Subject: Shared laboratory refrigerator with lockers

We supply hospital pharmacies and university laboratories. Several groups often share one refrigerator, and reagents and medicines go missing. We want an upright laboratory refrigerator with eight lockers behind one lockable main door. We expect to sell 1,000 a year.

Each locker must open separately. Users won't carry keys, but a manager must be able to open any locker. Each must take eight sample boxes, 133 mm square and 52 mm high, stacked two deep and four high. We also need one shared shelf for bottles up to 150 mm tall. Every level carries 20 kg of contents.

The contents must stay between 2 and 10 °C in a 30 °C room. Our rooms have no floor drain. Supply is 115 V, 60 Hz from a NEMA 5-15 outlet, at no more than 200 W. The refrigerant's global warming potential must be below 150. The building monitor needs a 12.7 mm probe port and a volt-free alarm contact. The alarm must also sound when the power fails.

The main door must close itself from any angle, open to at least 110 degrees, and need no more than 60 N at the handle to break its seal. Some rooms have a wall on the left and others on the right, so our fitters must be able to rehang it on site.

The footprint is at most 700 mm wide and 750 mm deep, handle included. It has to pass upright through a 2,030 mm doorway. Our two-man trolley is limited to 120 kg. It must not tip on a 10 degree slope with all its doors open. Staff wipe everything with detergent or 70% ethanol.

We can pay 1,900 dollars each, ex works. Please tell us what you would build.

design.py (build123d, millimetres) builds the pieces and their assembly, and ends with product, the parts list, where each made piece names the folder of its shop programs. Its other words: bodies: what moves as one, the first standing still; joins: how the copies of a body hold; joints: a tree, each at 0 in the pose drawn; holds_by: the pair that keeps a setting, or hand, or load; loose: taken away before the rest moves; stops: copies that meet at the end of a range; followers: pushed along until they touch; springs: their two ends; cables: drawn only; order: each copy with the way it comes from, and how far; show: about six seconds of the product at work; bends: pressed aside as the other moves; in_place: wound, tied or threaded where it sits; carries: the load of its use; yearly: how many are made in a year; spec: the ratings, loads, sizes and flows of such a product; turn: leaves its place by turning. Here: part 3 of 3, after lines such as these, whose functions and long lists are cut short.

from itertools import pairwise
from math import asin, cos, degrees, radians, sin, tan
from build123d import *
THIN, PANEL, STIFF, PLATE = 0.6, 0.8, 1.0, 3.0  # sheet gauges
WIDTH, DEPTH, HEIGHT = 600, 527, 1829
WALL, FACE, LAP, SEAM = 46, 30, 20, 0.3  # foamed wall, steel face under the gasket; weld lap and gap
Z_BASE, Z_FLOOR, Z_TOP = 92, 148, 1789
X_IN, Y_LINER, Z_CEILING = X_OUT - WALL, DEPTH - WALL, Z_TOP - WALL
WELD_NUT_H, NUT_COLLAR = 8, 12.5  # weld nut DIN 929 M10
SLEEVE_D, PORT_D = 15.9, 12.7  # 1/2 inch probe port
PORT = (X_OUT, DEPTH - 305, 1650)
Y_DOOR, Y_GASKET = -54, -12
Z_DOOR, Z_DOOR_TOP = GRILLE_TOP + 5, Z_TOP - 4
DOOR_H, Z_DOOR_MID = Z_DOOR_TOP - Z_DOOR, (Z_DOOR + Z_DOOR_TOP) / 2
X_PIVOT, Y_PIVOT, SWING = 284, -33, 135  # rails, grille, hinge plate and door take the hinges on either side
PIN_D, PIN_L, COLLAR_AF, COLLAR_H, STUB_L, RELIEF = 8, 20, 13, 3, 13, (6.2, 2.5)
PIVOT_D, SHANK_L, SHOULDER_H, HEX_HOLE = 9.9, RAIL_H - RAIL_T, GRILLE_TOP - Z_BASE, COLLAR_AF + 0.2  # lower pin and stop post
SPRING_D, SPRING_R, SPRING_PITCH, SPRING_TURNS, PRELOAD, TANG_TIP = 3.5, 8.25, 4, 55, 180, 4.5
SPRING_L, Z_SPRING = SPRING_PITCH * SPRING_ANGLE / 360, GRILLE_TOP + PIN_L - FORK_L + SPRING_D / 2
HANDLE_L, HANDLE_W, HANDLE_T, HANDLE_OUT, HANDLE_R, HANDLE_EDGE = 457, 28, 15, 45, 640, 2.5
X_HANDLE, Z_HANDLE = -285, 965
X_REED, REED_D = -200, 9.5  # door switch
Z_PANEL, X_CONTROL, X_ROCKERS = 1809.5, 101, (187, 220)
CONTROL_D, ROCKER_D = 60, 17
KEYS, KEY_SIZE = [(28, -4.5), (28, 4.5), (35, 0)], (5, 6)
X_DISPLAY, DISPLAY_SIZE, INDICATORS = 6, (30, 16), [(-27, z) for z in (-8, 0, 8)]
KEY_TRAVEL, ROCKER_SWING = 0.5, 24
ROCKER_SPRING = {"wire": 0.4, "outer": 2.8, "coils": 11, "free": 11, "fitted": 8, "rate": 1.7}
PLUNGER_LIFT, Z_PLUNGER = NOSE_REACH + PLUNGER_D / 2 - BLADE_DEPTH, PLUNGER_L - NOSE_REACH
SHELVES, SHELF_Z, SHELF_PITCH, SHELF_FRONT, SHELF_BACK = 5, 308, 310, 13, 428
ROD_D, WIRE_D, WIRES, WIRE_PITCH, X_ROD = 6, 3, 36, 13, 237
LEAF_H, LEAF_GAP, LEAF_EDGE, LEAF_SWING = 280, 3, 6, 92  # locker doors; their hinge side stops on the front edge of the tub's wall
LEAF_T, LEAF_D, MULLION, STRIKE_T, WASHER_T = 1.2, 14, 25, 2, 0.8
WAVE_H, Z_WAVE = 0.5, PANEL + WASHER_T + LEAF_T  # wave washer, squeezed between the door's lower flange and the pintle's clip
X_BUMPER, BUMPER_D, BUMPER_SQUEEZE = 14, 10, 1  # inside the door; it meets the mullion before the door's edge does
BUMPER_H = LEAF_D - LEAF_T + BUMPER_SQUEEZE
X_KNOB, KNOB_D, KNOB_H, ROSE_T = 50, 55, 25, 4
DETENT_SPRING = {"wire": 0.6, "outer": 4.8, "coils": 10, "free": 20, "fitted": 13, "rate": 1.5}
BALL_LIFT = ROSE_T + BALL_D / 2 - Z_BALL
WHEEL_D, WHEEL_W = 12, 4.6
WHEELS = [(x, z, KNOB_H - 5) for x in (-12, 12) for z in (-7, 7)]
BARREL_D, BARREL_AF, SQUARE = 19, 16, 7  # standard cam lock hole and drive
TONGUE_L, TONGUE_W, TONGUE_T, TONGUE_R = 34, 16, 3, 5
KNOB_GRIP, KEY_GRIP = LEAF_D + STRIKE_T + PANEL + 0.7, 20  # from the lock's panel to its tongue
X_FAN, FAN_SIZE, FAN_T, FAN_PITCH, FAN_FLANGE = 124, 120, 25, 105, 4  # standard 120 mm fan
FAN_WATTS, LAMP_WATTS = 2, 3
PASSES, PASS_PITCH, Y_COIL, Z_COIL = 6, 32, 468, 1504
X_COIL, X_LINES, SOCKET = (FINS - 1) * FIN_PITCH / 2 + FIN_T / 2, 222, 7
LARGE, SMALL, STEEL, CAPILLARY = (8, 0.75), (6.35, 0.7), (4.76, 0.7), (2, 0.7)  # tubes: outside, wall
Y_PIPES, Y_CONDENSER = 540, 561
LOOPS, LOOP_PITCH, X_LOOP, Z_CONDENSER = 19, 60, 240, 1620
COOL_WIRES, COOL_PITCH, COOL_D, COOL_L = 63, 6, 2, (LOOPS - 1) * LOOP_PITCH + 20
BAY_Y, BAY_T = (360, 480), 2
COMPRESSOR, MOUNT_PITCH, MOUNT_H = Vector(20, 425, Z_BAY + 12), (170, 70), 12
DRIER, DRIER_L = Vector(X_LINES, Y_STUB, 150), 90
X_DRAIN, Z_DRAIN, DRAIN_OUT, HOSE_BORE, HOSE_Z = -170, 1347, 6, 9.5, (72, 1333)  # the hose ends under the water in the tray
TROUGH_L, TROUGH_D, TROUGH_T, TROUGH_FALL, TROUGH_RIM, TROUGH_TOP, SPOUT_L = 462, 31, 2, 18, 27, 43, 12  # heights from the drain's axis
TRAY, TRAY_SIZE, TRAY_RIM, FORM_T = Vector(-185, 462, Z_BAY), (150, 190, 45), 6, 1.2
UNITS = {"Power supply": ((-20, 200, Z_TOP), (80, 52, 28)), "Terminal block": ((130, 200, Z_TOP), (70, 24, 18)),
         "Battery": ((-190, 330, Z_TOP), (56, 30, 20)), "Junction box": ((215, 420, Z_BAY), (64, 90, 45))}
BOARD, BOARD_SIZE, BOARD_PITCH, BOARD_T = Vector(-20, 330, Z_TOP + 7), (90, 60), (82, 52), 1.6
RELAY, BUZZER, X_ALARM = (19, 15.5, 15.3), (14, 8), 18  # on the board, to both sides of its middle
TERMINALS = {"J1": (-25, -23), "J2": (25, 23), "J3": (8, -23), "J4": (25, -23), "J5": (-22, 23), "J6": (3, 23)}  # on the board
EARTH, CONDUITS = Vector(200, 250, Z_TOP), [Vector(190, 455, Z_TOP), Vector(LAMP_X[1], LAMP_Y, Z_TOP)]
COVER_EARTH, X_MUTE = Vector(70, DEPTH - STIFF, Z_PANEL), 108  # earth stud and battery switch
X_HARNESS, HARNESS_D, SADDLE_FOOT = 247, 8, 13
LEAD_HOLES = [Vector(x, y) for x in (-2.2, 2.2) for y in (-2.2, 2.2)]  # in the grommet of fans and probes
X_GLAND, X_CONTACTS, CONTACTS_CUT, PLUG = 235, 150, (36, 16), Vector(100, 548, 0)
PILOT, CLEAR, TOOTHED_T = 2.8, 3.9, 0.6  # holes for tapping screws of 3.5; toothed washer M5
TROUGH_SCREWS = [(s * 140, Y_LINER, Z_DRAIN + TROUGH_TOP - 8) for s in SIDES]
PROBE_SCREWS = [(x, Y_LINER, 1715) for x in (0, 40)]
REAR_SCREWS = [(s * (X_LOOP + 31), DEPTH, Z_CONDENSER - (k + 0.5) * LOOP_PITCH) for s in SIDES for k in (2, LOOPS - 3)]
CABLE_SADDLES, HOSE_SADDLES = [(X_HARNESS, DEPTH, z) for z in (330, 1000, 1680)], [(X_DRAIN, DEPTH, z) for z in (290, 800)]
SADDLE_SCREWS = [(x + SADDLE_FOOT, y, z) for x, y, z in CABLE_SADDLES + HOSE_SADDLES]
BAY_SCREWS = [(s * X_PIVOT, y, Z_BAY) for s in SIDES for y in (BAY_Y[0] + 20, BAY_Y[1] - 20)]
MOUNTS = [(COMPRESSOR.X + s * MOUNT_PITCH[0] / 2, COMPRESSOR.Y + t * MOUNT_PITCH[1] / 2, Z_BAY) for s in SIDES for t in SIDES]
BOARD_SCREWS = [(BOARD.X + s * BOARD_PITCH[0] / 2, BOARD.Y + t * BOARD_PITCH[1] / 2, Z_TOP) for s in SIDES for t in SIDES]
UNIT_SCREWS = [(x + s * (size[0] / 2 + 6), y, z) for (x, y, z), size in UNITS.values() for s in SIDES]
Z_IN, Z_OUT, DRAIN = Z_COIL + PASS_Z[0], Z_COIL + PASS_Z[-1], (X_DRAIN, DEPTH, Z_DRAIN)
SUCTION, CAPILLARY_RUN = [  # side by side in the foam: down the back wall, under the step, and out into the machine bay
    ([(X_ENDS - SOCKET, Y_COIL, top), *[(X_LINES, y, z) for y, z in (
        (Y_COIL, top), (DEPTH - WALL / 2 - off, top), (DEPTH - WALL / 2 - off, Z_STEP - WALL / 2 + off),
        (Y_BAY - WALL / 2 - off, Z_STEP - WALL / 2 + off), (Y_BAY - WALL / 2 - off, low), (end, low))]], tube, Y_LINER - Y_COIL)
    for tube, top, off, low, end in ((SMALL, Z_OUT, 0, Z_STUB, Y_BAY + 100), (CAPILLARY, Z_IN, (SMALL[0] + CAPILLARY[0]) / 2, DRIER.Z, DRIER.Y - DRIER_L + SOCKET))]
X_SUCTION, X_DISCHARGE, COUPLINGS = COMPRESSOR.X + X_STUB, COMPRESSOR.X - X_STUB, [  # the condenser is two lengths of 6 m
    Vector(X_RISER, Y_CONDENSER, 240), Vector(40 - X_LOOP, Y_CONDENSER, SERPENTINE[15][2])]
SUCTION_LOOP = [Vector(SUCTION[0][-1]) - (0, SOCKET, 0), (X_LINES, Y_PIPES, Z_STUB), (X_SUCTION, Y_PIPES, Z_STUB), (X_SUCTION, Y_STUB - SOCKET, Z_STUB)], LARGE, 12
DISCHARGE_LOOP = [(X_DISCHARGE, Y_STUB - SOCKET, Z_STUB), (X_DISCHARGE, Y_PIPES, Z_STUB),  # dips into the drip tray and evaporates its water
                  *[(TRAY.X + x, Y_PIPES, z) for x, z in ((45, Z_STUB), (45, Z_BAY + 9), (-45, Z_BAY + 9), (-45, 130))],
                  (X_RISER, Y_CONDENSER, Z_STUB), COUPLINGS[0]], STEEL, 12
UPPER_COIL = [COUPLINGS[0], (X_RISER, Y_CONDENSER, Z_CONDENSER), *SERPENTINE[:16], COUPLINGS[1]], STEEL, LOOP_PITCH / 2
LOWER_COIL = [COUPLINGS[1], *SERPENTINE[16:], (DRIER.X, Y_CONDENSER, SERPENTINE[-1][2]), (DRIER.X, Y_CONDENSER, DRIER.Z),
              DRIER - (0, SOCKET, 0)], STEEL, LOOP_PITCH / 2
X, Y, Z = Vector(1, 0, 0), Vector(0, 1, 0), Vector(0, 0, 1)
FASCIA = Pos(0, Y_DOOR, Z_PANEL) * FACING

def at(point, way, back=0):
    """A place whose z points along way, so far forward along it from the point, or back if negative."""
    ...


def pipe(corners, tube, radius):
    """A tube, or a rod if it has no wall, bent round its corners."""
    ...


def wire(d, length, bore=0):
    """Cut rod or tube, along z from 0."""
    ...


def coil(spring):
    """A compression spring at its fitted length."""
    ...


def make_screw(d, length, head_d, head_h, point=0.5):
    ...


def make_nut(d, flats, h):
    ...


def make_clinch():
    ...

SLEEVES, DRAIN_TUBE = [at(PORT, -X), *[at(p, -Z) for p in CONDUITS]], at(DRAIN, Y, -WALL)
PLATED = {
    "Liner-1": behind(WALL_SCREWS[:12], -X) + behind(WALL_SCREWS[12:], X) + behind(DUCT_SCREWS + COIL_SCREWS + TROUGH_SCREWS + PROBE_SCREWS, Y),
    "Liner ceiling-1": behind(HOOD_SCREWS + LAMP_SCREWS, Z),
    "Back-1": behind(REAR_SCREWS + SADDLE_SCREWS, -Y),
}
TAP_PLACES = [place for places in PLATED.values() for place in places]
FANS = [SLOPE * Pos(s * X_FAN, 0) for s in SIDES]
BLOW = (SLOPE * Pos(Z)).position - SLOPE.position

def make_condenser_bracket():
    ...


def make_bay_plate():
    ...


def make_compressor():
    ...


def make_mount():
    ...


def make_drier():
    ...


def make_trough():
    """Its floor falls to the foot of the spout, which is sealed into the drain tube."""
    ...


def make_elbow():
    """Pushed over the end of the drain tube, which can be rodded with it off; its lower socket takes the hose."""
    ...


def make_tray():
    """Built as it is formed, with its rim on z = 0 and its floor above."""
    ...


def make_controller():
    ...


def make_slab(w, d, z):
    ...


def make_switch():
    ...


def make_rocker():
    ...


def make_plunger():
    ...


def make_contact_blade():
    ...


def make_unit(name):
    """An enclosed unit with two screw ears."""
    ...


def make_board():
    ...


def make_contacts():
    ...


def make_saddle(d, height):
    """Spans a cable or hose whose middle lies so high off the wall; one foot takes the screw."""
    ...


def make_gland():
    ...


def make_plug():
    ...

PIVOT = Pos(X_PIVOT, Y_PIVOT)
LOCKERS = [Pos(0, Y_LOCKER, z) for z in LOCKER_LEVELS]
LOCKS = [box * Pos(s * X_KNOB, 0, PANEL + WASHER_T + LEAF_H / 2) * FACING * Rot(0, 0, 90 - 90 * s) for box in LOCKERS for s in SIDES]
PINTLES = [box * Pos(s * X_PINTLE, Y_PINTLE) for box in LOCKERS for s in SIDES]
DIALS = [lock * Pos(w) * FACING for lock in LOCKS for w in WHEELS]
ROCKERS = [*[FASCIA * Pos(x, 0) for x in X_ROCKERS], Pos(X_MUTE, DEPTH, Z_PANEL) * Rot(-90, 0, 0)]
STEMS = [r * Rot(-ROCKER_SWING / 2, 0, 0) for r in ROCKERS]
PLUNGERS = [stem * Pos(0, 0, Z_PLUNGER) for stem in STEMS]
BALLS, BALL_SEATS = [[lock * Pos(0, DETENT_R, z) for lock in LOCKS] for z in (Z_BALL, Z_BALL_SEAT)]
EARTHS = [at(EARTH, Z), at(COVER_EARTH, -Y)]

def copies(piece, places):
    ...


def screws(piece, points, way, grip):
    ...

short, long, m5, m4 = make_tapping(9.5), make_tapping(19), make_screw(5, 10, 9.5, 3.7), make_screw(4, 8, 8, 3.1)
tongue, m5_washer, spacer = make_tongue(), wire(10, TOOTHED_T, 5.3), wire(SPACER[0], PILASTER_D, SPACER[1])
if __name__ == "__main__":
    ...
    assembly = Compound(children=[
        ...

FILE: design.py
        Pos() * pipe(*SUCTION),  # Suction line-1
        Pos() * pipe(*CAPILLARY_RUN),  # Capillary-1
        at(DRIER, Y) * make_drier(),  # Drier-1
        Pos() * pipe(*SUCTION_LOOP),  # Suction loop-1
        Pos() * pipe(*DISCHARGE_LOOP),  # Discharge loop-1
        Pos() * pipe(*UPPER_COIL),  # Upper condenser tube-1
        Pos() * pipe(*LOWER_COIL),  # Lower condenser tube-1
        *copies(wire(SMALL[0], 2 * SOCKET, STEEL[0] + 0.1), [at(p, way, -SOCKET) for p, way in zip(COUPLINGS, (Z, X))]),  # Coupling
        *copies(wire(COOL_D, COOL_L), [g * Pos(0, Y_CONDENSER + (STEEL[0] + COOL_D) / 2, Z_CONDENSER + 10 - COOL_L) for g in GridLocations(COOL_PITCH, 0, COOL_WIRES, 1)]),  # Condenser wire
        *copies(make_condenser_bracket(), [Pos(p) * Rot(0, 0 if p[0] > 0 else 180, 0) for p in REAR_SCREWS]),  # Condenser bracket
        *screws(short, REAR_SCREWS, Y, BAY_T),  # Condenser screw
        Pos() * make_bay_plate(),  # Compressor plate-1
        *screws(m5_washer, BAY_SCREWS, -Z, BAY_T),  # Plate washer
        *screws(make_screw(5, 12, 9.5, 3.7), BAY_SCREWS, -Z, BAY_T + TOOTHED_T),  # Plate screw
        *screws(make_clinch(), MOUNTS, -Z, BAY_T),  # Mount clinch nut
        Pos(COMPRESSOR) * make_compressor(),  # Compressor-1
        *screws(make_mount(), MOUNTS, Z, MOUNT_H),  # Rubber mount
        *screws(wire(20, 1.5, 5.3), MOUNTS, Z, MOUNT_H + 6),  # Mount washer
        *screws(make_screw(5, 25, 9.5, 3.7), MOUNTS, Z, MOUNT_H + 6 + 1.5),  # Mount screw
        Pos(0, Y_LINER, Z_DRAIN) * make_trough(),  # Drain trough-1
        *screws(short, TROUGH_SCREWS, -Y, TROUGH_T - 0.1),  # Trough screw
        DRAIN_TUBE * wire(SLEEVE_D, WALL + DRAIN_OUT, PORT_D),  # Drain tube-1
        Pos(DRAIN) * make_elbow(),  # Drain elbow-1
        Pos(X_DRAIN, Y_PIPES, HOSE_Z[0]) * wire(PORT_D, HOSE_Z[1] - HOSE_Z[0], HOSE_BORE),  # Drain hose-1
        Pos(TRAY) * Pos(0, 0, TRAY_SIZE[2]) * Rot(180, 0, 0) * make_tray(),  # Drip tray-1
        FASCIA * Pos(X_CONTROL, 0) * make_controller(),  # Controller-1
        FASCIA * Pos(X_CONTROL + X_DISPLAY, 0) * make_slab(*DISPLAY_SIZE, (2.7, 3)),  # Display-1
        *copies(make_slab(*KEY_SIZE, (1, 3.6)), [FASCIA * Pos(X_CONTROL + x, z) for x, z in KEYS]),  # Controller key
        *copies(make_switch(), ROCKERS),  # Switch
        *copies(make_rocker(), STEMS),  # Rocker
        *copies(make_plunger(), PLUNGERS),  # Rocker plunger
        *copies(coil(ROCKER_SPRING), PLUNGERS),  # Rocker spring
        *copies(make_contact_blade(), ROCKERS),  # Contact blade
        Pos(UNITS["Power supply"][0]) * make_unit("Power supply"),  # Power supply-1
        Pos(UNITS["Terminal block"][0]) * make_unit("Terminal block"),  # Terminal block-1
        Pos(UNITS["Battery"][0]) * make_unit("Battery"),  # Battery-1
        Pos(UNITS["Junction box"][0]) * make_unit("Junction box"),  # Junction box-1
        *screws(short, UNIT_SCREWS, Z, 2),  # Unit screw
        Pos(BOARD) * make_board(),  # Alarm board-1
        Pos(BOARD + (-X_ALARM, 0, BOARD_T)) * make_slab(RELAY[0], RELAY[1], (0, RELAY[2])),  # Alarm relay-1
        Pos(BOARD + (X_ALARM, 0, BOARD_T)) * wire(*BUZZER),  # Alarm buzzer-1
        *screws(wire(4.2, 8, 3), BOARD_SCREWS, Z, -STIFF),  # Board standoff
        *screws(make_screw(3, 6, 5.6, 2.4), BOARD_SCREWS, Z, BOARD.Z - Z_TOP + BOARD_T),  # Board screw
        *copies(wire(4, 12), [p * Pos(0, 0, -STIFF) for p in EARTHS]),  # Earth stud
        *copies(wire(8, 0.5, 4.3), EARTHS),  # Toothed washer
        *copies(wire(9, 1.5, 4.3), [p * Pos(0, 0, 0.5) for p in EARTHS]),  # Earth ring terminal
        *copies(make_nut(4, 7, 3.2), [p * Pos(0, 0, 2) for p in EARTHS]),  # Earth nut
        Pos(X_CONTACTS, DEPTH, Z_PANEL) * Rot(-90, 0, 0) * make_contacts(),  # Alarm contacts-1
        at((X_GLAND, DEPTH, Z_PANEL), Y) * make_gland(),  # Gland-1
        at((X_GLAND, DEPTH, Z_PANEL), -Y, STIFF) * make_nut(16, 20, 3),  # Gland nut-1
        *copies(make_saddle(HARNESS_D, HARNESS_D / 2), [Pos(p) for p in CABLE_SADDLES]),  # Cable saddle
        *copies(make_saddle(PORT_D, Y_PIPES - DEPTH), [Pos(p) for p in HOSE_SADDLES]),  # Hose saddle
        *screws(short, SADDLE_SCREWS, Y, 1.5),  # Saddle screw
        Pos(PLUG) * make_plug(),  # Mains plug-1
    ])

# ---------------------------------------------------------------- product

def n(name, *numbers):
    """Copies of a piece: the first so many, or from one number to another."""
    first, last = numbers if len(numbers) == 2 else (1, *numbers)
    return [f"{name}-{i}" for i in range(first, last + 1)]


def put(names, way, travel=60):
    return {"put": names if isinstance(names, list) else [names], "from": way, "travel": travel}


def led(names, *path):
    return {"put": names if isinstance(names, list) else [names], "path": path}


def group(name, first, *steps):
    return {"group": name, "steps": [{"put": first if isinstance(first, list) else [first]}, *steps]}


def joins(kind, hub, *others):
    return [[other, hub, kind] for other in others]


def hinge(name, on, place, axis, span, **more):
    return {"name": name, "type": "hinge", "on": on, "moves": name, "at": place.position,
            "axis": (place * Pos(axis)).position - place.position, **({"range": span} if span else {}), **more}


def slide(name, on, place, lift):
    return {**hinge(name, on, place, Z, [0, lift]), "type": "slide"}


def sprung(copy, pushes, base, place, spring):
    return {"copy": copy, "from": [base, (place * Pos(0, 0, spring["fitted"])).position], "to": [pushes, place.position]}


def cable(d, *points):
    points = [Vector(p) for p in points]
    ways = [(b - a).normalized() for a, b in zip(points[:1] + points, points[1:] + points[-1:])]
    return {"d": d, "finish": "black rubber", "through": [["cabinet", p, way] for p, way in zip(points, ways)]}


def unit_lead(unit, x, side):
    """Where a lead enters a unit, from its front (-1) or back (1), and a point just outside."""
    place, size = UNITS[unit]
    return [Vector(place) + (x, side * (size[1] / 2 + out), 10) for out in (0, 20)]


def board_lead(terminal):
    x, y = TERMINALS[terminal]
    return [BOARD + (x, y + out * y / abs(y), BOARD_T + up) for out, up in ((0, 0), (4, 4), (25, 6))]


def fascia_lead(x, depth, z=0):
    return [Vector(x, Y_DOOR + depth + out, Z_PANEL + z) for out in (0, 20)]


def down(conduit):
    return [conduit + Z * z for z in (22, 5, -WALL + 2)]


def lead(d, start, *rest):
    """A cable from one end, by way of points, to another end."""
    return cable(d, *start, *rest[:-1], *rest[-1][::-1])


def act(name, joint, span, grip, place, by, curve, source="worked"):
    return {"act": name, "joint": joint, "from": span[0], "to": span[1], "grip": grip, "at": place.position, "by": by, "curve": curve, "source": source}


def spacers(k):
    return n("Pilaster spacer", 6 * k - 5, 6 * k)


def shelf_steps(i):
    wires = n("Shelf wire", WIRES * i + 1, WIRES * (i + 1))
    return [group(f"shelf {i + 1}", f"Shelf frame-{i + 1}", put(f"Shelf brace-{i + 1}", Z), put(wires, Z)), led(f"@shelf {i + 1}", Z * 6, -Y * 500)]


def latch(k):
    return [f"Tongue-{k}", f"Tongue washer-{k}", f"Tongue screw-{k}"]


def switch(k):
    return [f"{part}-{k}" for part in ("Switch", "Contact blade", "Rocker", "Rocker spring", "Rocker plunger")]


def locker_door_steps(k):
    """A stepped fork holds the clip down on the wave washer, at its fitted height, while the pintle is pushed up through both."""
    lock = [f"Lock body-{k}", f"Lock knob-{k}", f"Detent ball-{k}", f"Detent spring-{k}", *n("Digit wheel", 4 * k - 3, 4 * k)]
    return [group(f"locker door {k}", f"Locker door-{k}", put(lock, -Y),
                  put(f"Lock nut-{k}", Y), *[put(part, Y) for part in latch(k)], put([f"Locker bumper-{k}", f"Wave washer-{k}"], Y), put(f"Pintle clip-{k}", Y)),
            put(f"Pintle washer-{k}", -Y), led(f"@locker door {k}", X * (15 if k % 2 == 0 else -15), -Y * 60), put(f"Pintle-{k}", -Z, 300)]


def locker_steps(i):
    doors = (2 * i - 1, 2 * i)
    opened = {f"Locker {part}-{k}": -Y * 400 for k in doors for part in ("door", "bumper")}
    partition = group(f"partition {i}", f"Locker divider-{doors[0]}", put(f"Locker divider-{doors[1]}", X), put(f"Locker mullion-{i}", -Y))
    return [group(f"locker {i}", f"Locker tub-{i}", partition, put(f"@partition {i}", Z, 300), put(f"Locker lid-{i}", Y, 400),
                  *locker_door_steps(doors[0]), *locker_door_steps(doors[1])),
            put(f"@locker {i}", -Y, 500),
            *[{**led(n("Locker screw", 2 * k - 1, 2 * k), way * 60, -Y * 320), "aside": opened} for k, way in zip(doors, (X, -X))]]


def frame_steps(name, way):
    return [put(n(f"Short {name}", 2), way), put(n(f"Long {name}", 2), way)]


WHITE, BLUE, ZINC = "#f1f1f5 paint", "#6aa0d8 paint", "zinc steel"
MADE = {
    ("steel DC01", WHITE): ["Left side", "Right side", "Roof", "Bottom", "Sill", "Back", "Grille", "Door skin", "Door panel", "Pilaster", "Locker tub", "Locker lid",
                            "Locker divider", "Locker door", "Air duct", "Coil baffle", "Fan hood", "Shelf ledge", "Tapping plate"],
    ("galvanised steel DX51D", WHITE): ["Liner", "Liner ceiling", "Liner floor"],
    ("steel DC01", BLUE): ["Top cover"],
    ("steel DC01", ZINC): ["Shelf clip"],
    ("steel DC01", "black paint"): ["Condenser bracket"],
    ("galvanised steel DX51D", ZINC): ["Compressor plate"],
    ("mild steel S235", WHITE): ["Shelf wire"],
    ("structural steel S355", WHITE): ["Base rail", "Foot bracket", "Shelf frame", "Shelf brace", "Locker mullion"],
    ("structural steel S355", ZINC): ["Tongue", "Stop plate"],
    ("mild steel S235", ZINC): ["Hinge plate", "Top backing", "Bottom backing", "Handle backing", "Closer tube", "Spring anchor"],
    ("spring steel", "blackened steel"): ["Closer spring"],
    ("mild steel S235", "black paint"): ["Upper condenser tube", "Lower condenser tube", "Condenser wire"],
    ("steel C45", ZINC): ["Hinge pin", "Pivot pin", "Stop post"],
    ("stainless steel 304", "stainless steel"): ["Pintle"],
    ("aluminium 6063-T6", "#5596d2 paint"): ["Handle"],
    ("aluminium 3003-H14", "aluminium"): ["Evaporator fins", "Coil bracket"],
    ("copper", "copper"): ["Hairpin", "Return bend", "Suction line", "Suction loop", "Discharge loop", "Capillary"],
    ("PVC", "#e9e9ee plastic"): ["Short breaker", "Long breaker", "Short retainer", "Long retainer", "Wall sleeve", "Drain tube"],
    ("TPE", "#d8d8de plastic"): ["Short gasket", "Long gasket"],
    ("rubber EPDM", "#e9e9ee rubber"): ["Port plug"],
    ("acetal (POM)", "#e9e9ee plastic"): ["Top bush"],
    ("HIPS", "#e9e9ee plastic"): ["Drain trough"],
    ("PP", "#e9e9ee plastic"): ["Drip tray"],
    ("foam", "#e8d9a0 plastic"): ["Cabinet foam", "Door foam"],
    ("FR4", "green plastic"): ["Alarm board"],
}
STANDARD = {
    "TAPPING 3.5x9.5": ["Grille screw", "Duct screw", "Hood screw", "Lip screw", "Saddle screw", "Lamp screw", "Probe screw", "Coil screw",
                        "Condenser screw", "Trough screw", "Unit screw"],
    "TAPPING 3.5x19": ["Pilaster screw", "Locker screw"], "ISO7045 M3x6": ["Board screw"], "ISO7045 M4x8": ["Cover screw"],
    "ISO7045 M4x10": ["Tongue screw"], "ISO7045 M4x12": ["Fan screw"], "ISO7045 M5x12": ["Plate screw"], "ISO10511 M4": ["Fan nut"],
    "ISO7045 M5x10": ["Hinge screw"], "ISO4762 M5x10": ["Handle screw"], "ISO7045 M5x25": ["Mount screw"], "ISO10642 M4x10": ["Stop screw"],
    "ISO4032 M4": ["Earth nut"], "ISO7040 M8": ["Pin nut"], "ISO4032 M10": ["Foot nut"],
    "CLINCH M5": ["Hinge clinch nut", "Mount clinch nut"], "NYLON M4": ["Pintle washer"],
    "STANDOFF M3x8": ["Board standoff"], "STANDOFF M4x40": ["Cover standoff"], "STUD M4x12": ["Earth stud"], "MAGNET 10x3": ["Switch magnet"],
    "GLAND M16": ["Gland"],
}
SPRING_NAME = "compression spring {wire} x {outer} x {free}, free length {free}, {coils} active coils, {rate} N/mm"
BOUGHT = {  # name: material, finish, grams of each piece
    "levelling foot M10 x 63": ("mild steel S235", "black plastic", {"Foot": 55}),
    "weld nut DIN 929 M10": ("mild steel S235", WHITE, {"Weld nut": 10}),
    "knurled rivet nut M5, flush head": ("mild steel S235", ZINC, {"Rivet nut": 1.3}),
    "self-clinching spacer 7.1 x 4.9 x 12": ("stainless steel 304", "stainless steel", {"Pilaster spacer": 2}),
    "serrated contact washer 4.3 x 12": ("spring steel", ZINC, {"Tongue washer": 0.8}),
    "toothed lock washer DIN 6798 A5.3": ("spring steel", ZINC, {"Plate washer": 0.25}),
    "mudguard washer 5.3 x 20 x 1.5": ("mild steel S235", ZINC, {"Mount washer": 3.4}),
    "flanged plain bearing 10 x 12 x 7, bronze-backed PTFE": ("phosphor bronze", "bronze", {"Pivot bearing": 3}),
    "flush hole plug 5.5": ("PA6", "#f1f1f5 plastic", {"Handle plug": 0.1}),
    "snap-in hole plug 22": ("PA6", "#e9e9ee plastic", {"Fill plug": 1.2}),
    "sealing grommet 12.7, four leads of 3": ("rubber EPDM", "#e9e9ee rubber", {"Fan grommet": 2}),
    "sealing grommet 12.7, one lead of 4": ("rubber EPDM", "#e9e9ee rubber", {"Lamp grommet": 2}),
    "sanitary silicone sealant, neutral cure": ("silicone", "#f1f1f5 rubber", {"Seam sealant": 15}),
    "nylon saddle clip 8": ("PA6", "black plastic", {"Cable saddle": 0.6}),
    "nylon stand-off saddle clip 13": ("PA6", "black plastic", {"Hose saddle": 1.2}),
    "flexible magnet strip 9 x 3, 564 long": ("rubber", "black rubber", {"Short magnet": 54}),
    "flexible magnet strip 9 x 3, 1642 long": ("rubber", "black rubber", {"Long magnet": 160}),
    "combination cam lock, four wheels, master key, 90 degree detent, greased ball on a " + SPRING_NAME.format(**DETENT_SPRING):
        ("zinc", "#b4b8c0 paint", {"Lock body": 55, "Lock knob": 90, "Digit wheel": 2, "Detent ball": 0.5, "Detent spring": 0.35}),
    "cam lock nut M19 x 1": ("mild steel S235", ZINC, {"Lock nut": 3}),
    "keyed cam lock 16 x 20, 90 degree detent": ("zinc", "chrome", {"Door lock": 25, "Key plug": 12}),
    "cam lock nut M16 x 1": ("mild steel S235", ZINC, {"Door lock nut": 3}),
    "push-on shaft clip 4": ("stainless steel 304", "stainless steel", {"Pintle clip": 0.3}),
    f"stainless wave washer 4.3 x 9 x 0.25, free height 0.8, 25 N at {WAVE_H}": ("stainless spring steel 301", "stainless steel", {"Wave washer": 0.1}),
    f"self-adhesive bumper {BUMPER_D} x {BUMPER_H:g}, closed-cell EPDM sponge, 60 kPa at 25%": ("foam", "grey rubber", {"Locker bumper": 0.2}),
    f"axial fan 120 x 25, 12 V {FAN_WATTS} W": ("PBT-GF30", "black plastic", {"Fan": 100, "Fan rotor": 45}),
    f"LED lamp bar 12 V {LAMP_WATTS} W": ("PC", "white plastic", {"Lamp": 70}),
    "NTC temperature sensor in a 30 ml glycol bottle": ("HDPE", "white plastic", {"Bottle probe": 50}),
    "NTC temperature sensor with clip": ("PP", "white plastic", {"Air probe": 6}),
    "hermetic compressor R600a 115 V 120 W with start relay and overload protector": ("mild steel S235", "black paint", {"Compressor": 7200}),
    "rubber compressor mount with steel sleeve": ("rubber", "black rubber", {"Rubber mount": 9}),
    "copper filter-drier 16 x 90": ("copper", "copper", {"Drier": 35}),
    "copper capillary reducer 6.4 x 2.1": ("copper", "copper", {"Reducer": 2}),
    "press ring for refrigerant tube 8, with its sealant": ("brass C360", "brass", {"Press ring": 2.5}),
    "copper tube coupling 4.76": ("copper", "copper", {"Coupling": 1.6}),
    "PVC hose 9.5 x 12.7": ("PVC", "clear", {"Drain hose": 90}),
    "push-on rubber elbow 15.9 x 12.7": ("rubber EPDM", "black rubber", {"Drain elbow": 6}),
    "refrigeration controller 71 x 29 with LED display, 115 V 3 W, 16 A relay": ("PC V0", "black plastic", {"Controller": 120, "Display": 0.5, "Controller key": 0.3}),
    "rocker switch 21 x 15, 125 V 10 A, 4 N, greased plunger on a " + SPRING_NAME.format(**ROCKER_SPRING):
        ("PA6 V0", "black plastic", {"Switch": 4, "Rocker": 1, "Rocker plunger": 0.05, "Rocker spring": 0.1, "Contact blade": 0.15}),
    "snap-in reed switch 9.5 x 20": ("ABS", "white plastic", {"Door switch": 3}),
    "enclosed power supply 115 V to 12 V 15 W": ("PC V0", "black plastic", {"Power supply": 130}),
    "shrouded terminal block, four ways, 250 V 16 A": ("PA6 V0", "grey plastic", {"Terminal block": 30}),
    "NiMH battery 8.4 V 200 mAh in holder": ("ABS", "black plastic", {"Battery": 55}),
    "board relay 12 V, one changeover contact": ("PBT-GF30", "black plastic", {"Alarm relay": 10}),
    "piezo buzzer 14 x 8, 3 to 20 V": ("ABS", "black plastic", {"Alarm buzzer": 2}),
    "junction box with terminals, 5 A slow-blow fuse, grommets and cord clamp": ("PC V0", "grey plastic", {"Junction box": 110}),
    "toothed lock washer DIN 6798 A4.3": ("spring steel", ZINC, {"Toothed washer": 0.15}),
    "ring terminal M4": ("copper", "copper", {"Earth ring terminal": 0.6}),
    "panel terminal block, three ways, 30 V 1 A": ("PA6 V0", "green plastic", {"Alarm contacts": 20}),
    "gland lock nut M16 x 1.5": ("PA6", "black plastic", {"Gland nut": 1}),
    "hospital-grade mains plug NEMA 5-15P": ("PVC", "grey plastic", {"Mains plug": 50}),
}
THREADS = {  # male, diameter, pitch, from z, to z
    "Foot": (True, 10, 1.5, 12, 75), "Hinge pin": (True, PIN_D, 1.25, -2.5, -STUB_L),
    "Lock body": (True, BARREL_D, 1, 0, -LEAF_D), "Lock nut": (False, BARREL_D, 1, 0, 3), "Lock knob": (False, 4, 0.7, 8 - KNOB_GRIP, 0.1 - KNOB_GRIP - TONGUE_T),
    "Door lock": (True, 16, 1, 0, 1 - KEY_GRIP), "Door lock nut": (False, 16, 1, 0, 3), "Key plug": (False, 4, 0.7, 8 - KEY_GRIP, 0.1 - KEY_GRIP - TONGUE_T),
    "Gland nut": (False, 16, 1.5, 0, 3), "Weld nut": (False, 10, 1.5, -1.2, WELD_NUT_H), "Rivet nut": (False, 5, 0.8, 3, 9),
    **dict.fromkeys(("Pivot pin", "Stop post"), (True, PIN_D, 1.25, -SHANK_L - 2, -SHANK_L - STUB_L)),
}
pieces = {name: {"folder": name.lower().replace(" ", "_"), "material": material, "finish": finish} for (material, finish), names in MADE.items() for name in names}
pieces |= {name: {"bought": size} for size, names in STANDARD.items() for name in names}
pieces |= {name: {"bought": unit, "material": material, "finish": finish, "grams": grams}
           for unit, (material, finish, parts) in BOUGHT.items() for name, grams in parts.items()}
for name, (male, d, pitch, a, b) in THREADS.items():
    pieces[name]["threads"] = [{"male": male, "d": d, "pitch": pitch, "from": Z * a, "to": Z * b}]
for name in ("Duct", "Hood", "Lip", "Fan", "Lamp", "Probe", "Coil", "Trough", "Pilaster", "Locker"):  # in the damp
    pieces[f"{name} screw"] |= {"material": "stainless steel 304", "finish": "stainless steel"}
for name, finish in {"Door lock": "#30343a paint", "Digit wheel": "#55585f paint", "Display": "#1c2470 plastic", "Controller key": "grey plastic"}.items():
    pieces[name]["finish"] = finish
for name, material in {"Detent ball": "stainless steel 420", "Detent spring": "stainless spring steel 301", "Rocker spring": "spring steel", "Contact blade": "brass C260"}.items():
    pieces[name] |= {"material": material, "finish": material}

DOORS, SWITCHES = range(1, len(LOCKS) + 1), range(1, len(ROCKERS) + 1)
RETAINERS, GASKETS, MAGNETS, BREAKERS = [n(f"Short {name}", 2) + n(f"Long {name}", 2) for name in ("retainer", "gasket", "magnet", "breaker")]
CIRCUIT = ["Compressor-1", "Discharge loop-1", "Coupling-1", "Upper condenser tube-1", "Coupling-2", "Lower condenser tube-1", "Drier-1", "Capillary-1", "Reducer-1",
           "Hairpin-1", "Return bend-1", "Hairpin-2", "Return bend-2", "Hairpin-3", "Suction line-1", "Suction loop-1", "Compressor-1"]
COLD_JOINTS = [("Capillary-1", "Reducer-1"), ("Reducer-1", "Hairpin-1"), ("Hairpin-3", "Suction line-1")]
PLATES = {sheet: [f"Tapping plate-{TAP_PLACES.index(p) + 1}" for p in places] for sheet, places in PLATED.items()}
GRIP = Pos(X_HANDLE, Y_DOOR - HANDLE_OUT + HANDLE_T / 2, Z_HANDLE)
OPEN = {"key": 90, "door": SWING}
BY_DETENT = ["Detent spring-5", ["Detent ball-5", "Lock body-5"]]
BY_HINGE = ["Wave washer-5", ["Locker door-5", "Wave washer-5"], ["Locker door-5", "Pintle washer-5"], ["Locker bumper-5", "Locker mullion-3"]]

product = {
    "name": "Laboratory refrigerator with eight lockers",
    "yearly": 1000,
    "pieces": pieces,
    "bodies": {
        "cabinet": ["Bottom-1"],
        "door": ["Door skin-1", "Door panel-1", "Door foam-1", "Top backing-1", "Bottom backing-1", "Handle-1", "Stop plate-1", "Pivot bearing-1", "Switch magnet-1",
                 *RETAINERS, *GASKETS, *MAGNETS, *[copy for name in ("Handle backing", "Handle screw", "Handle plug", "Stop screw", "Top bush", "Closer tube",
                                                                     "Spring anchor") for copy in n(name, 2)]],
        "key": ["Key plug-1", *latch(9)],
        "port plug": ["Port plug-1"],
        **{f"locker {k}": [f"Locker door-{k}", f"Locker bumper-{k}", f"Lock body-{k}", f"Lock nut-{k}"] for k in DOORS},
        **{f"knob {k}": [f"Lock knob-{k}", f"Detent spring-{k}", *latch(k)] for k in DOORS},
        **{f"rocker {k}": [f"Rocker-{k}", f"Rocker spring-{k}"] for k in SWITCHES},
        **{f"{body} {k}": [f"{piece}-{k}"] for body, piece, count in (("digit", "Digit wheel", len(DIALS)), ("fan", "Fan rotor", 2), ("button", "Controller key", len(KEYS)),
                                                                     ("detent", "Detent ball", len(LOCKS)), ("plunger", "Rocker plunger", len(ROCKERS)))
           for k in range(1, count + 1)},
    },
    "joins": [
        # spot welds in shell, liner, duct and lockers; dressed butt welds under the gasket; stitch welds at the rails;
        # projection welds at the nuts; resistance welds in shelves and condenser
        *joins("weld", "Roof-1", "Left side-1", "Right side-1", "Back-1"),
        *joins("weld", "Bottom-1", "Left side-1", "Right side-1", "Back-1", "Sill-1", *n("Base rail", 2)), *joins("weld", "Sill-1", "Left side-1", "Right side-1"),
        *joins("weld", "Back-1", "Left side-1", "Right side-1"),
        *[[f"Foot bracket-{k}", f"Base rail-{k}", "weld"] for k in (1, 2)],
        *[[f"Weld nut-{2 * k - front}", f"{holder}-{k}", "weld"] for k in (1, 2) for front, holder in ((1, "Foot bracket"), (0, "Base rail"))],
        *[j for sheet, plates in PLATES.items() for j in joins("weld", sheet, *plates)], *joins("weld", "Air duct-1", "Shelf ledge-1", "Coil baffle-1"),
        *[j for k in (1, 2) for j in joins("weld", f"Closer tube-{k}", "Bottom backing-1", f"Spring anchor-{k}")],
        *joins("weld", "Liner-1", "Liner ceiling-1", "Liner floor-1"),
        *[[f"Locker lid-{i}", f"Locker tub-{i}", "weld"] for i in range(1, len(LOCKERS) + 1)],
        *[[f"Locker divider-{k}", f"Locker {part}-{(k + 1) // 2}", "weld"] for k in DOORS for part in ("tub", "lid", "mullion")],
        *[[f"Locker divider-{k}", f"Locker divider-{k + 1}", "weld"] for k in DOORS[::2]],
        *[[f"Shelf brace-{i}", f"Shelf frame-{i}", "weld"] for i in range(1, SHELVES + 1)],
        *[[f"Shelf wire-{k + 1}", f"Shelf {bar}-{k // WIRES + 1}", "weld"] for k in range(SHELVES * WIRES) for bar in ("frame", "brace")],
        *joins("weld", "Upper condenser tube-1", *n("Condenser wire", COOL_WIRES), *n("Condenser bracket", 3)),
        *joins("weld", "Lower condenser tube-1", *n("Condenser wire", COOL_WIRES), "Condenser bracket-4"),
        *joins("glue", "Cabinet foam-1", "Left side-1", "Right side-1", "Roof-1", "Bottom-1", "Back-1", "Liner-1", "Liner ceiling-1", "Liner floor-1",
               *BREAKERS, *n("Wall sleeve", len(SLEEVES)), "Drain tube-1", "Suction line-1"),
        *joins("glue", "Door foam-1", "Door skin-1", "Door panel-1", "Top backing-1", "Bottom backing-1", *n("Handle backing", 2), *RETAINERS),
        # adhesive and sealant
        *joins("glue", "Top backing-1", "Switch magnet-1", "Door skin-1"),
        *joins("glue", "Seam sealant-1", "Liner-1", "Liner floor-1"), *joins("glue", "Drain trough-1", "Liner-1", "Drain tube-1"),
        *[[f"Locker bumper-{k}", f"Locker door-{k}", "glue"] for k in DOORS],
        *[j for side in GASKETS[2:] for j in joins("weld", side, *GASKETS[:2])],
        *[[breaker, edge, "snap"] for breaker, edge in zip(BREAKERS, ("Sill-1", "Roof-1", "Right side-1", "Left side-1"))],
        *[[gasket, retainer, "snap"] for gasket, retainer in zip(GASKETS, RETAINERS)],
        *joins("press", "Roof-1", *n("Hinge clinch nut", 4), *n("Cover standoff", 4), *n("Board standoff", 4), "Earth stud-1"),
        *joins("press", "Compressor plate-1", *n("Mount clinch nut", 4)), *joins("press", "Top cover-1", "Earth stud-2"),
        *[j for k in (1, 2, 3, 4) for j in joins("press", f"Pilaster-{k}", *spacers(k)) + joins("crimp", f"Base rail-{(k + 1) // 2}", f"Rivet nut-{k}")],
        *joins("press", "Top backing-1", *n("Top bush", 2)), *joins("press", "Stop plate-1", "Pivot bearing-1"), *joins("press", "Drain elbow-1", "Drain tube-1", "Drain hose-1"),
        *[[f"{name} grommet-1", f"Wall sleeve-{k}", "press"] for name, k in (("Fan", 2), ("Lamp", 3))],
        *joins("snap", "Hinge plate-1", "Door switch-1"), *joins("snap", "Bottom-1", *n("Fill plug", 2)),
        *[j for plug in n("Handle plug", 2) for j in joins("snap", plug, "Door skin-1", "Handle backing-2")],
        *joins("snap", "Top cover-1", "Controller-1", *n("Switch", len(ROCKERS)), "Alarm contacts-1"),
        *joins("solder", "Alarm board-1", "Alarm relay-1", "Alarm buzzer-1"),
        *[[f"Pintle clip-{k}", f"Pintle-{k}", "clamp"] for k in DOORS],
        # hairpins are expanded in the fins; the sockets are silver-brazed by torch, and only the capillary is soft-soldered along the suction line
        *[j for hairpin in n("Hairpin", 3) for j in joins("crimp", hairpin, "Evaporator fins-1", *n("Coil bracket", 2))],
        *[[*pair, "solder"] for pair in pairwise(CIRCUIT) if pair not in COLD_JOINTS], *joins("solder", "Suction line-1", "Capillary-1"),
        # no flame comes near the foam: inside the cabinet, rings squeeze the coil's ends onto the lines
        *[[*pair, "crimp"] for pair in COLD_JOINTS], *[[f"Press ring-{k}", f"Hairpin-{2 * k - 1}", "press"] for k in (1, 2)],
        *[[f"Shelf clip-{k + 1}", f"Pilaster-{k % 4 + 1}", "rests"] for k in range(4 * SHELVES)],
        *[[f"Shelf frame-{k // 4 + 1}", f"Shelf clip-{k + 1}", "rests"] for k in range(4 * SHELVES)], *joins("rests", "Shelf ledge-1", f"Shelf frame-{SHELVES}"),
        *joins("rests", "Compressor plate-1", "Drip tray-1"),
    ],
    "joints": [
        hinge("key", "cabinet", FASCIA, Z, [0, 90], holds_by=["Key plug-1", "Door lock-1"]),
        hinge("door", "cabinet", PIVOT * Pos(0, 0, Z_DOOR), Z, [0, SWING], after={"key": 90}),
        *[hinge(f"locker {k}", "cabinet", p, Z * (-1) ** k, [0, LEAF_SWING], after={**OPEN, f"knob {k}": 90}, holds_by=[f"Wave washer-{k}", f"Locker door-{k}"])
          for k, p in zip(DOORS, PINTLES)],
        *[hinge(f"knob {k}", f"locker {k}", p, Z, [0, 90], after=OPEN, holds_by=[f"Detent ball-{k}", f"Lock body-{k}"]) for k, p in zip(DOORS, LOCKS)],
        *[slide(f"detent {k}", f"knob {k}", p, BALL_LIFT) for k, p in zip(DOORS, BALLS)],
        *[hinge(f"digit {i + 1}", f"knob {i // 4 + 1}", p, Z, None, holds_by=[f"Digit wheel-{i + 1}", f"Lock knob-{i // 4 + 1}"]) for i, p in enumerate(DIALS)],
        *[hinge(f"fan {k}", "cabinet", p, Z, None) for k, p in enumerate(FANS, 1)],
        *[hinge(f"rocker {k}", "cabinet", p, X, [0, ROCKER_SWING], holds_by=[f"Rocker plunger-{k}", f"Contact blade-{k}"]) for k, p in enumerate(ROCKERS, 1)],
        *[slide(f"plunger {k}", f"rocker {k}", p, PLUNGER_LIFT) for k, p in zip(SWITCHES, PLUNGERS)],
        *[{"name": f"button {k}", "type": "slide", "on": "cabinet", "moves": f"button {k}", "at": (FASCIA * Pos(X_CONTROL + x, z)).position, "axis": Y,
           "range": [0, KEY_TRAVEL]} for k, (x, z) in enumerate(KEYS, 1)],
        {"name": "port plug", "type": "slide", "on": "cabinet", "moves": "port plug", "at": PORT, "axis": X, "range": [0, 12], "loose": True,
         "holds_by": ["Port plug-1", "Wall sleeve-1"]},
    ],
    "springs": [{"copy": "Closer spring-1", "from": ["cabinet", [X_PIVOT - TANG_TIP, Y_PIVOT, Z_SPRING]], "to": ["door", [X_PIVOT - TANG_TIP, Y_PIVOT, Z_SPRING + SPRING_L]]},
                *[sprung(f"Detent spring-{k}", f"detent {k}", f"knob {k}", p, DETENT_SPRING) for k, p in zip(DOORS, BALL_SEATS)],
                *[sprung(f"Rocker spring-{k}", f"plunger {k}", f"rocker {k}", p, ROCKER_SPRING) for k, p in zip(SWITCHES, PLUNGERS)]],
    "followers": [*[{"joint": f"detent {k}", "between": [f"Detent ball-{k}", f"Lock body-{k}"], "toward": -1} for k in DOORS],
                  *[{"joint": f"plunger {k}", "between": [f"Rocker plunger-{k}", f"Contact blade-{k}"], "toward": -1} for k in SWITCHES]],
    "bends": [[f"Locker bumper-{k}", f"Locker mullion-{(k + 1) // 2}"] for k in DOORS],
    "stops": [{"joint": "door", "at": SWING, "between": ["Stop plate-1", "Stop post-1"]},
              *[{"joint": f"locker {k}", "at": end, "between": [f"Locker door-{k}", f"Locker {part}-{(k + 1) // 2}"]}
                for k in DOORS for end, part in ((0, "mullion"), (LEAF_SWING, "tub"))],
              *[{"joint": f"rocker {k}", "at": end, "between": [f"Rocker-{k}", f"Switch-{k}"]} for k in SWITCHES for end in (0, ROCKER_SWING)]],
    "order": [
        {"put": ["Bottom-1"]}, put(n("Base rail", 2), -Z), put(n("Foot bracket", 2), -Z), put(n("Weld nut", 4), -Z), put("Sill-1", -Y), put("Left side-1", -X), put("Right side-1", X),
        group("roof", "Roof-1", put([*n("Hinge clinch nut", 4), *n("Cover standoff", 4), *n("Board standoff", 4), "Earth stud-1"], -Z)),
        put("@roof", Z), group("back", "Back-1", put(PLATES["Back-1"], -Y)), put("@back", Y), put(n("Rivet nut", 4), -Z),
        group("liner", "Liner-1", put(PLATES["Liner-1"][:12], -X), put(PLATES["Liner-1"][12:24], X), put(PLATES["Liner-1"][24:], Y),
              group("ceiling", "Liner ceiling-1", put(PLATES["Liner ceiling-1"], Z)), put("@ceiling", Z), put("Liner floor-1", -Z, 200),
              group("lines", "Suction line-1", put("Capillary-1", X)),
              {**put("@lines", Y), "turn": {"at": [X_LINES - SUCTION[2], Y_LINER, Z_COIL], "axis": Z, "angle": 90}}),
        put("@liner", -Y, 520), *frame_steps("breaker", -Y), put("Wall sleeve-1", X), put(n("Wall sleeve", 2, 3), Z), put("Drain tube-1", Y),
        {"put": ["Cabinet foam-1"], "in_place": "poured"}, put(n("Fill plug", 2), Y), {"put": ["Seam sealant-1"], "in_place": "poured"},
        group("evaporator", "Evaporator fins-1", put("Coil bracket-1", -X), put("Coil bracket-2", X), put(n("Hairpin", 3), -X, 450),
              put([*n("Return bend", 2), "Reducer-1", *n("Press ring", 2)], X)),
        led("@evaporator", -X * 20, -Y * 560), put(n("Coil screw", 4), -Y, 500), put("Drain trough-1", -Y, 520), put(n("Trough screw", 2), -Y, 500),
        group("machine base", "Compressor plate-1", put(n("Mount clinch nut", 4), -Z), group("compressor", "Compressor-1", put(n("Rubber mount", 4), -Z)),
              put("@compressor", Z), put(n("Mount washer", 4), Z, 200), put(n("Mount screw", 4), Z, 200), put("Junction box-1", Z), put(n("Unit screw", 7, 8), Z)),
        put("@machine base", -Z, 220), put(n("Plate washer", 4), -Z, 20), put(n("Plate screw", 4), -Z, 20),
        put("Drier-1", Y, 120), put("Suction loop-1", Y, 200), group("drain", "Drain elbow-1", put("Drain hose-1", -Z)), put("@drain", Y),
        put(n("Cable saddle", 3) + n("Hose saddle", 2), Y), put(n("Saddle screw", 5), Y),
        *[step for k in (1, 2, 3, 4) for step in (group(f"foot {k}", f"Foot-{k}", put(f"Foot nut-{k}", Z)), put(f"@foot {k}", -Z, 40))],
        group("condenser", "Upper condenser tube-1", put("Coupling-2", X), led("Lower condenser tube-1", X * 12, -Z * 60), put(n("Condenser wire", COOL_WIRES), Y),
              put(n("Condenser bracket", 4), -Y), put("Coupling-1", -Z), put("Discharge loop-1", -Z)),
        put("@condenser", Y), put(n("Condenser screw", 4), Y),
        led("Drip tray-1", Z * 4, Y * 112, -Z * 46, Y * 100),  # it comes out by hand the same way, under the loop
        put(["Bottle probe-1", "Air probe-1"], -Y, 500), put(n("Probe screw", 2), -Y, 500),
        group("duct", "Air duct-1", put("Coil baffle-1", Y), put("Shelf ledge-1", -Y)), put("@duct", -Y, 500), put(n("Duct screw", 6), -Y, 500),
        group("hood", "Fan hood-1", put(n("Fan", 2) + n("Fan rotor", 2), BLOW, 150),
              led(n("Fan nut", 4), -X * 15, BLOW * 60), led(n("Fan nut", 5, 8), X * 15, BLOW * 60), put(n("Fan screw", 8), -BLOW)),
        put("@hood", -Y, 500), put(n("Lip screw", 3), -Y, 500), put("Lamp-1", -Y, 100), led(n("Hood screw", 3) + n("Lamp screw", 2), -Z * 30, -Y * 330),
        *[group(f"pilaster {k}", f"Pilaster-{k}", put(spacers(k), X if k < 3 else -X)) for k in (1, 2, 3, 4)],
        put("@pilaster 2", -Y, 320), put("@pilaster 4", -Y, 320), put("@pilaster 1", -Y, 100), put("@pilaster 3", -Y, 100),
        led(n("Pilaster screw", 1, 4), X * 30, -Y * 320), led(n("Pilaster screw", 5, 8), -X * 30, -Y * 320),
        *[led([f"Shelf clip-{4 * i + k}" for i in range(SHELVES) for k in pair], Z * 5.5, X * 20 * s, -Y * 320) for s, pair in ((1, (1, 2)), (-1, (3, 4)))],
        *[step for i in range(SHELVES) for step in shelf_steps(i) + (locker_steps(i + 1) if i < len(LOCKERS) else [])],
        put("Grille-1", -Y), put(n("Grille screw", 3), Z, 15), put("Stop post-1", Z, 70), put("Pin nut-3", -Z, 20),
        # the door is foamed open, and its panel and retainers close it while the foam rises
        group("door", "Door skin-1", group("closer", "Bottom backing-1", put(n("Closer tube", 2), Z), put(n("Spring anchor", 2), Z)), put("@closer", Y),
              put(["Top backing-1", *n("Handle backing", 2)], Y), put([*n("Top bush", 2), "Switch magnet-1"], Z),
              {"put": ["Door foam-1"], "in_place": "poured"}, put("Door panel-1", Y), *frame_steps("retainer", Y),
              put(["Handle-1", *n("Handle plug", 2)], -Y), put(n("Handle screw", 2), Y), put("Closer spring-1", -Z, 240),
              group("stop", "Stop plate-1", put("Pivot bearing-1", -Z)), put("@stop", -Z), put(n("Stop screw", 2), -Z), put("Pivot pin-1", -Z),
              *[step for gasket, magnet, way in zip(GASKETS, MAGNETS, (X, X, Z, Z)) for step in (group(gasket, gasket, put(magnet, way, DOOR_H)), put(f"@{gasket}", Y))]),
        # a spanner winds the pivot pin half a turn against the spring, and holds it until its hexagon has entered the rail
        led("@door", Z * 65, -Y * 100), put("Pin nut-2", -Z, 20),
        group("hinge plate", "Hinge plate-1", put("Hinge pin-1", -Z), put(["Pin nut-1", "Door switch-1"], Z)), put("@hinge plate", Z), put(n("Hinge screw", 4), Z),
        group("alarm board", "Alarm board-1", put(["Alarm relay-1", "Alarm buzzer-1"], Z)), put("@alarm board", Z),
        put(["Power supply-1", "Terminal block-1", "Battery-1", "Toothed washer-1", "Fan grommet-1", "Lamp grommet-1"], Z), put("Earth ring terminal-1", Z),
        put([*n("Unit screw", 6), *n("Board screw", 4), "Earth nut-1"], Z),
        group("cover", "Top cover-1", put(["Controller-1", "Display-1", *n("Controller key", len(KEYS))], -Y, 80), put(switch(1) + switch(2), -Y),
              put(["Door lock-1", "Key plug-1"], -Y), put("Door lock nut-1", Y), *[put(part, Y) for part in latch(9)],
              put(["Gland-1", "Alarm contacts-1", "Earth stud-2", *switch(3)], Y),
              *[put(part, -Y) for part in ("Gland nut-1", "Toothed washer-2", "Earth ring terminal-2", "Earth nut-2")]),
        put("@cover", Z), put(n("Cover screw", 4), Z), put("Port plug-1", X), put("Mains plug-1", Y),
    ],
    "cables": [
        # mains: cord, compressor, harness up the back, earth, power rocker, controller and supply
        lead(8, [PLUG + (45, 0, 15), PLUG + (80, 0, 12)], (225, 535, 30), (232, 505, 62), unit_lead("Junction box", 15, 1)),
        lead(7, unit_lead("Junction box", -20, 1), (170, 480, 120), [COMPRESSOR + (120, 0, 80), COMPRESSOR + (140, 5, 80)]),
        lead(HARNESS_D, unit_lead("Junction box", 0, 1), (238, 520, 120), (X_HARNESS, 536, 240), *[Vector(p) + (0, HARNESS_D / 2, z) for p in CABLE_SADDLES for z in (-15, 15)],
             (240, 580, 1755), *[(X_GLAND, DEPTH + y, Z_PANEL) for y in (45, 25, -10, -60)], (X_GLAND, 330, 1800), unit_lead("Terminal block", 0, 1)),
        *[{**lead(2.5, unit_lead("Terminal block", x, 1), end), "finish": "green plastic"}
          for x, end in ((26, [EARTH + (-4.5, 0, 1.2), EARTH + (-20, 0, 4)]), (-26, [COVER_EARTH + (4.5, -1.2, 0), COVER_EARTH + (20, -8, 0)]))],
        lead(2.5, unit_lead("Terminal block", 24, -1), fascia_lead(X_ROCKERS[0], ROCKER_D, -4)),
        lead(2.5, fascia_lead(X_ROCKERS[0], ROCKER_D, 4), (165, 35, Z_PANEL), fascia_lead(X_CONTROL + 28, CONTROL_D)),
        lead(5, fascia_lead(X_CONTROL + 16, CONTROL_D), unit_lead("Terminal block", -10, -1)),
        lead(5, fascia_lead(X_CONTROL + 5, CONTROL_D), unit_lead("Power supply", 20, -1)),
        # 12 V: board, battery and its switch, alarm contacts, lamp through its rocker, fans
        lead(4, unit_lead("Power supply", -20, 1), board_lead("J1")),
        lead(4, board_lead("J5"), unit_lead("Battery", 0, 1)),
        lead(4, unit_lead("Battery", -15, 1), [Vector(X_MUTE, DEPTH - ROCKER_D - out, Z_PANEL) for out in (0, 20)]),
        lead(4, board_lead("J6"), [Vector(X_CONTACTS, DEPTH - out, Z_PANEL) for out in (10, 40)]),
        lead(4, board_lead("J4"), (65, 240, 1800), (65, 130, 1800), fascia_lead(X_CONTROL - 6, CONTROL_D)),
        lead(4, board_lead("J3"), (55, 255, 1806), (75, 130, 1808), (215, 100, 1806), fascia_lead(X_ROCKERS[1], ROCKER_D, 4)),
        lead(4, fascia_lead(X_ROCKERS[1], ROCKER_D, -4), *down(CONDUITS[1])[:2], [CONDUITS[1] - Z * WALL]),
        *[lead(3, board_lead("J2"), *down(CONDUITS[0] + hole), CONDUITS[0] + hole - Z * (WALL + 10), [(fan * Pos(0, 0, FAN_T + PANEL + out)).position for out in (0, 20)])
          for fan, hole in zip(FANS, LEAD_HOLES[::2])],
        # sensors
        *[lead(3, fascia_lead(X_CONTROL - 14 - 6 * k, CONTROL_D), (85, 260, 1812), *down(CONDUITS[0] + hole), CONDUITS[0] + hole - Z * (WALL + 10),
               [Vector(p) + (0, -5, up) for up in (-10, 10)]) for k, (p, hole) in enumerate(zip(PROBE_SCREWS, LEAD_HOLES[1::2]))],
        lead(3, fascia_lead(X_CONTROL - 28, CONTROL_D), (-100, 30, 1815), [Vector(X_REED, Y_PIVOT + out, Z_TOP + 20 + out / 3) for out in (0, 20)]),
    ],
    "carries": [*[{"on": [tub], "newtons": 250} for tub in n("Locker tub", len(LOCKERS))],
                {"on": n("Shelf wire", WIRES * (SHELVES - 1) + 1, WIRES * SHELVES), "newtons": 250}],
    "spec": {
        # the mass is with the foam at 40 kg/m3
        "size": [WIDTH, DEPTH + 38 - Y_DOOR + HANDLE_OUT, HEIGHT], "grams": 126000, "volts": 115, "watts": 160,
        "mates": [], "wetted": ["Drain trough-1", "Drain tube-1", "Drain elbow-1", "Drain hose-1", "Drip tray-1"], "meets": ["water", "ethanol"], "range_c": [2, 10],
        "loads": [{"on": "Handle-1", "newtons": 60, "way": -Y, "at": GRIP.position}],
        "flows": [{"of": "R600a", "bar": 8, "in": DISCHARGE_LOOP[0][0], "out": SUCTION_LOOP[0][-1], "bore": 0.6},
                  {"of": "condensate", "bar": 0, "in": (X_DRAIN, Y_LINER, Z_DRAIN), "out": (X_DRAIN, Y_PIPES, HOSE_Z[0] + 2), "bore": 9}],

        "acts": [
            act("turn the door key", "key", (0, 90), "Key plug-1", FASCIA * Pos(0, 0, 5), ["bought lock's detent"], [[0, 0], [6, 150], [15, 50], [80, 50], [90, 0]], "guessed"),
            act("door", "door", (0, SWING), "Handle-1", GRIP, [*MAGNETS, "Closer spring-1", "suction"],
                [[0, 0], [0.3, 42], [1.5, 10], [4, 4.5], [12, 3.3], [SWING - 1, 5.4], [SWING, 15]]),
            act("dial a digit", "digit 17", (0, 36), "Digit wheel-17", LOCKS[4] * Pos(WHEELS[0]) * Pos(0, 0, WHEEL_D / 2), ["bought lock's detent"],
                [[0, 0], [10, 12], [18, 3], [28, -5], [36, 0]]),
            act("turn a locker's knob", "knob 5", (0, 90), "Lock knob-5", LOCKS[4] * Pos(0, KNOB_D / 2 - 2, 15), BY_DETENT,
                [[0, 0], [0.5, 250], [6, 35], [84, 35], [89.5, -150], [90, 0]]),
            act("open a locker", "locker 5", (0, 90), "Lock knob-5", LOCKS[4] * Pos(0, KNOB_D / 2 - 2, 15), BY_HINGE,
                [[0, -1.4], [0.26, 0.35], [90, 0.35]]),
            {"act": "load a box of samples", "mate": "cryobox", "hold": "Locker tub-3", "by": ["its weight, 0.4 kg", "sliding on the floor"],
             "curve": [[0, 0], [2, 1.4], [200, 1.2]], "source": "worked"},
            act("shut the locker", "locker 5", (90, 0), "Lock knob-5", LOCKS[4] * Pos(0, KNOB_D / 2 - 2, 15), BY_HINGE,
                [[90, 0], [89.5, 0.35], [0.26, 0.35], [0, 2]]),
            act("lock the locker", "knob 5", (90, 0), "Lock knob-5", LOCKS[4] * Pos(0, KNOB_D / 2 - 2, 15), BY_DETENT,
                [[90, 0], [89.5, 250], [84, 35], [6, 35], [0.5, -150], [0, 0]]),
            act("shut the door", "door", (SWING, 0), "Handle-1", GRIP, [*MAGNETS, "Closer spring-1"],
                [[SWING, -4.9], [12, -2.9], [4, -1.5], [1, -9], [0.1, -40], [0.06, 0], [0, 3]]),
            act("key press", "button 1", (0, KEY_TRAVEL), "Controller key-1", FASCIA * Pos(X_CONTROL + KEYS[0][0], KEYS[0][1], 3.6), ["bought controller's dome"],
                [[0, 0], [0.25, 2.5], [0.4, 1.5], [KEY_TRAVEL, 3]], "guessed"),
            act("switch the lamp", "rocker 2", (0, ROCKER_SWING), "Rocker-2", ROCKERS[1] * Pos(0, -5.5, 5), ["Rocker spring-2", "Rocker plunger-2"],
                [[0, 0], [0.5, 4], [10, 2.7], [13, 0], [14, -0.8], [ROCKER_SWING - 0.5, -2], [ROCKER_SWING, 0]]),
            act("pull the port plug", "port plug", (0, 12), "Port plug-1", at(PORT, X, 1.5), [["Port plug-1", "Wall sleeve-1"]], [[0, 0], [0.5, 35], [5, 6], [8, 0], [12, 0]]),
        ],
    },
    "show": [{"move": {"key": 90}, "seconds": 0.6}, {"move": {"door": SWING}, "seconds": 1.8}, {"move": {"rocker 2": ROCKER_SWING}, "light": True, "seconds": 0.4},
             {"move": {"digit 17": 108, "digit 20": 72, "fan 1": 720, "fan 2": 720}, "seconds": 0.8}, {"move": {"knob 5": 90, "knob 4": 90}, "seconds": 0.7},
             {"move": {"locker 5": 90, "locker 4": 90, "fan 1": 2160, "fan 2": 2160}, "seconds": 1.5}],
}
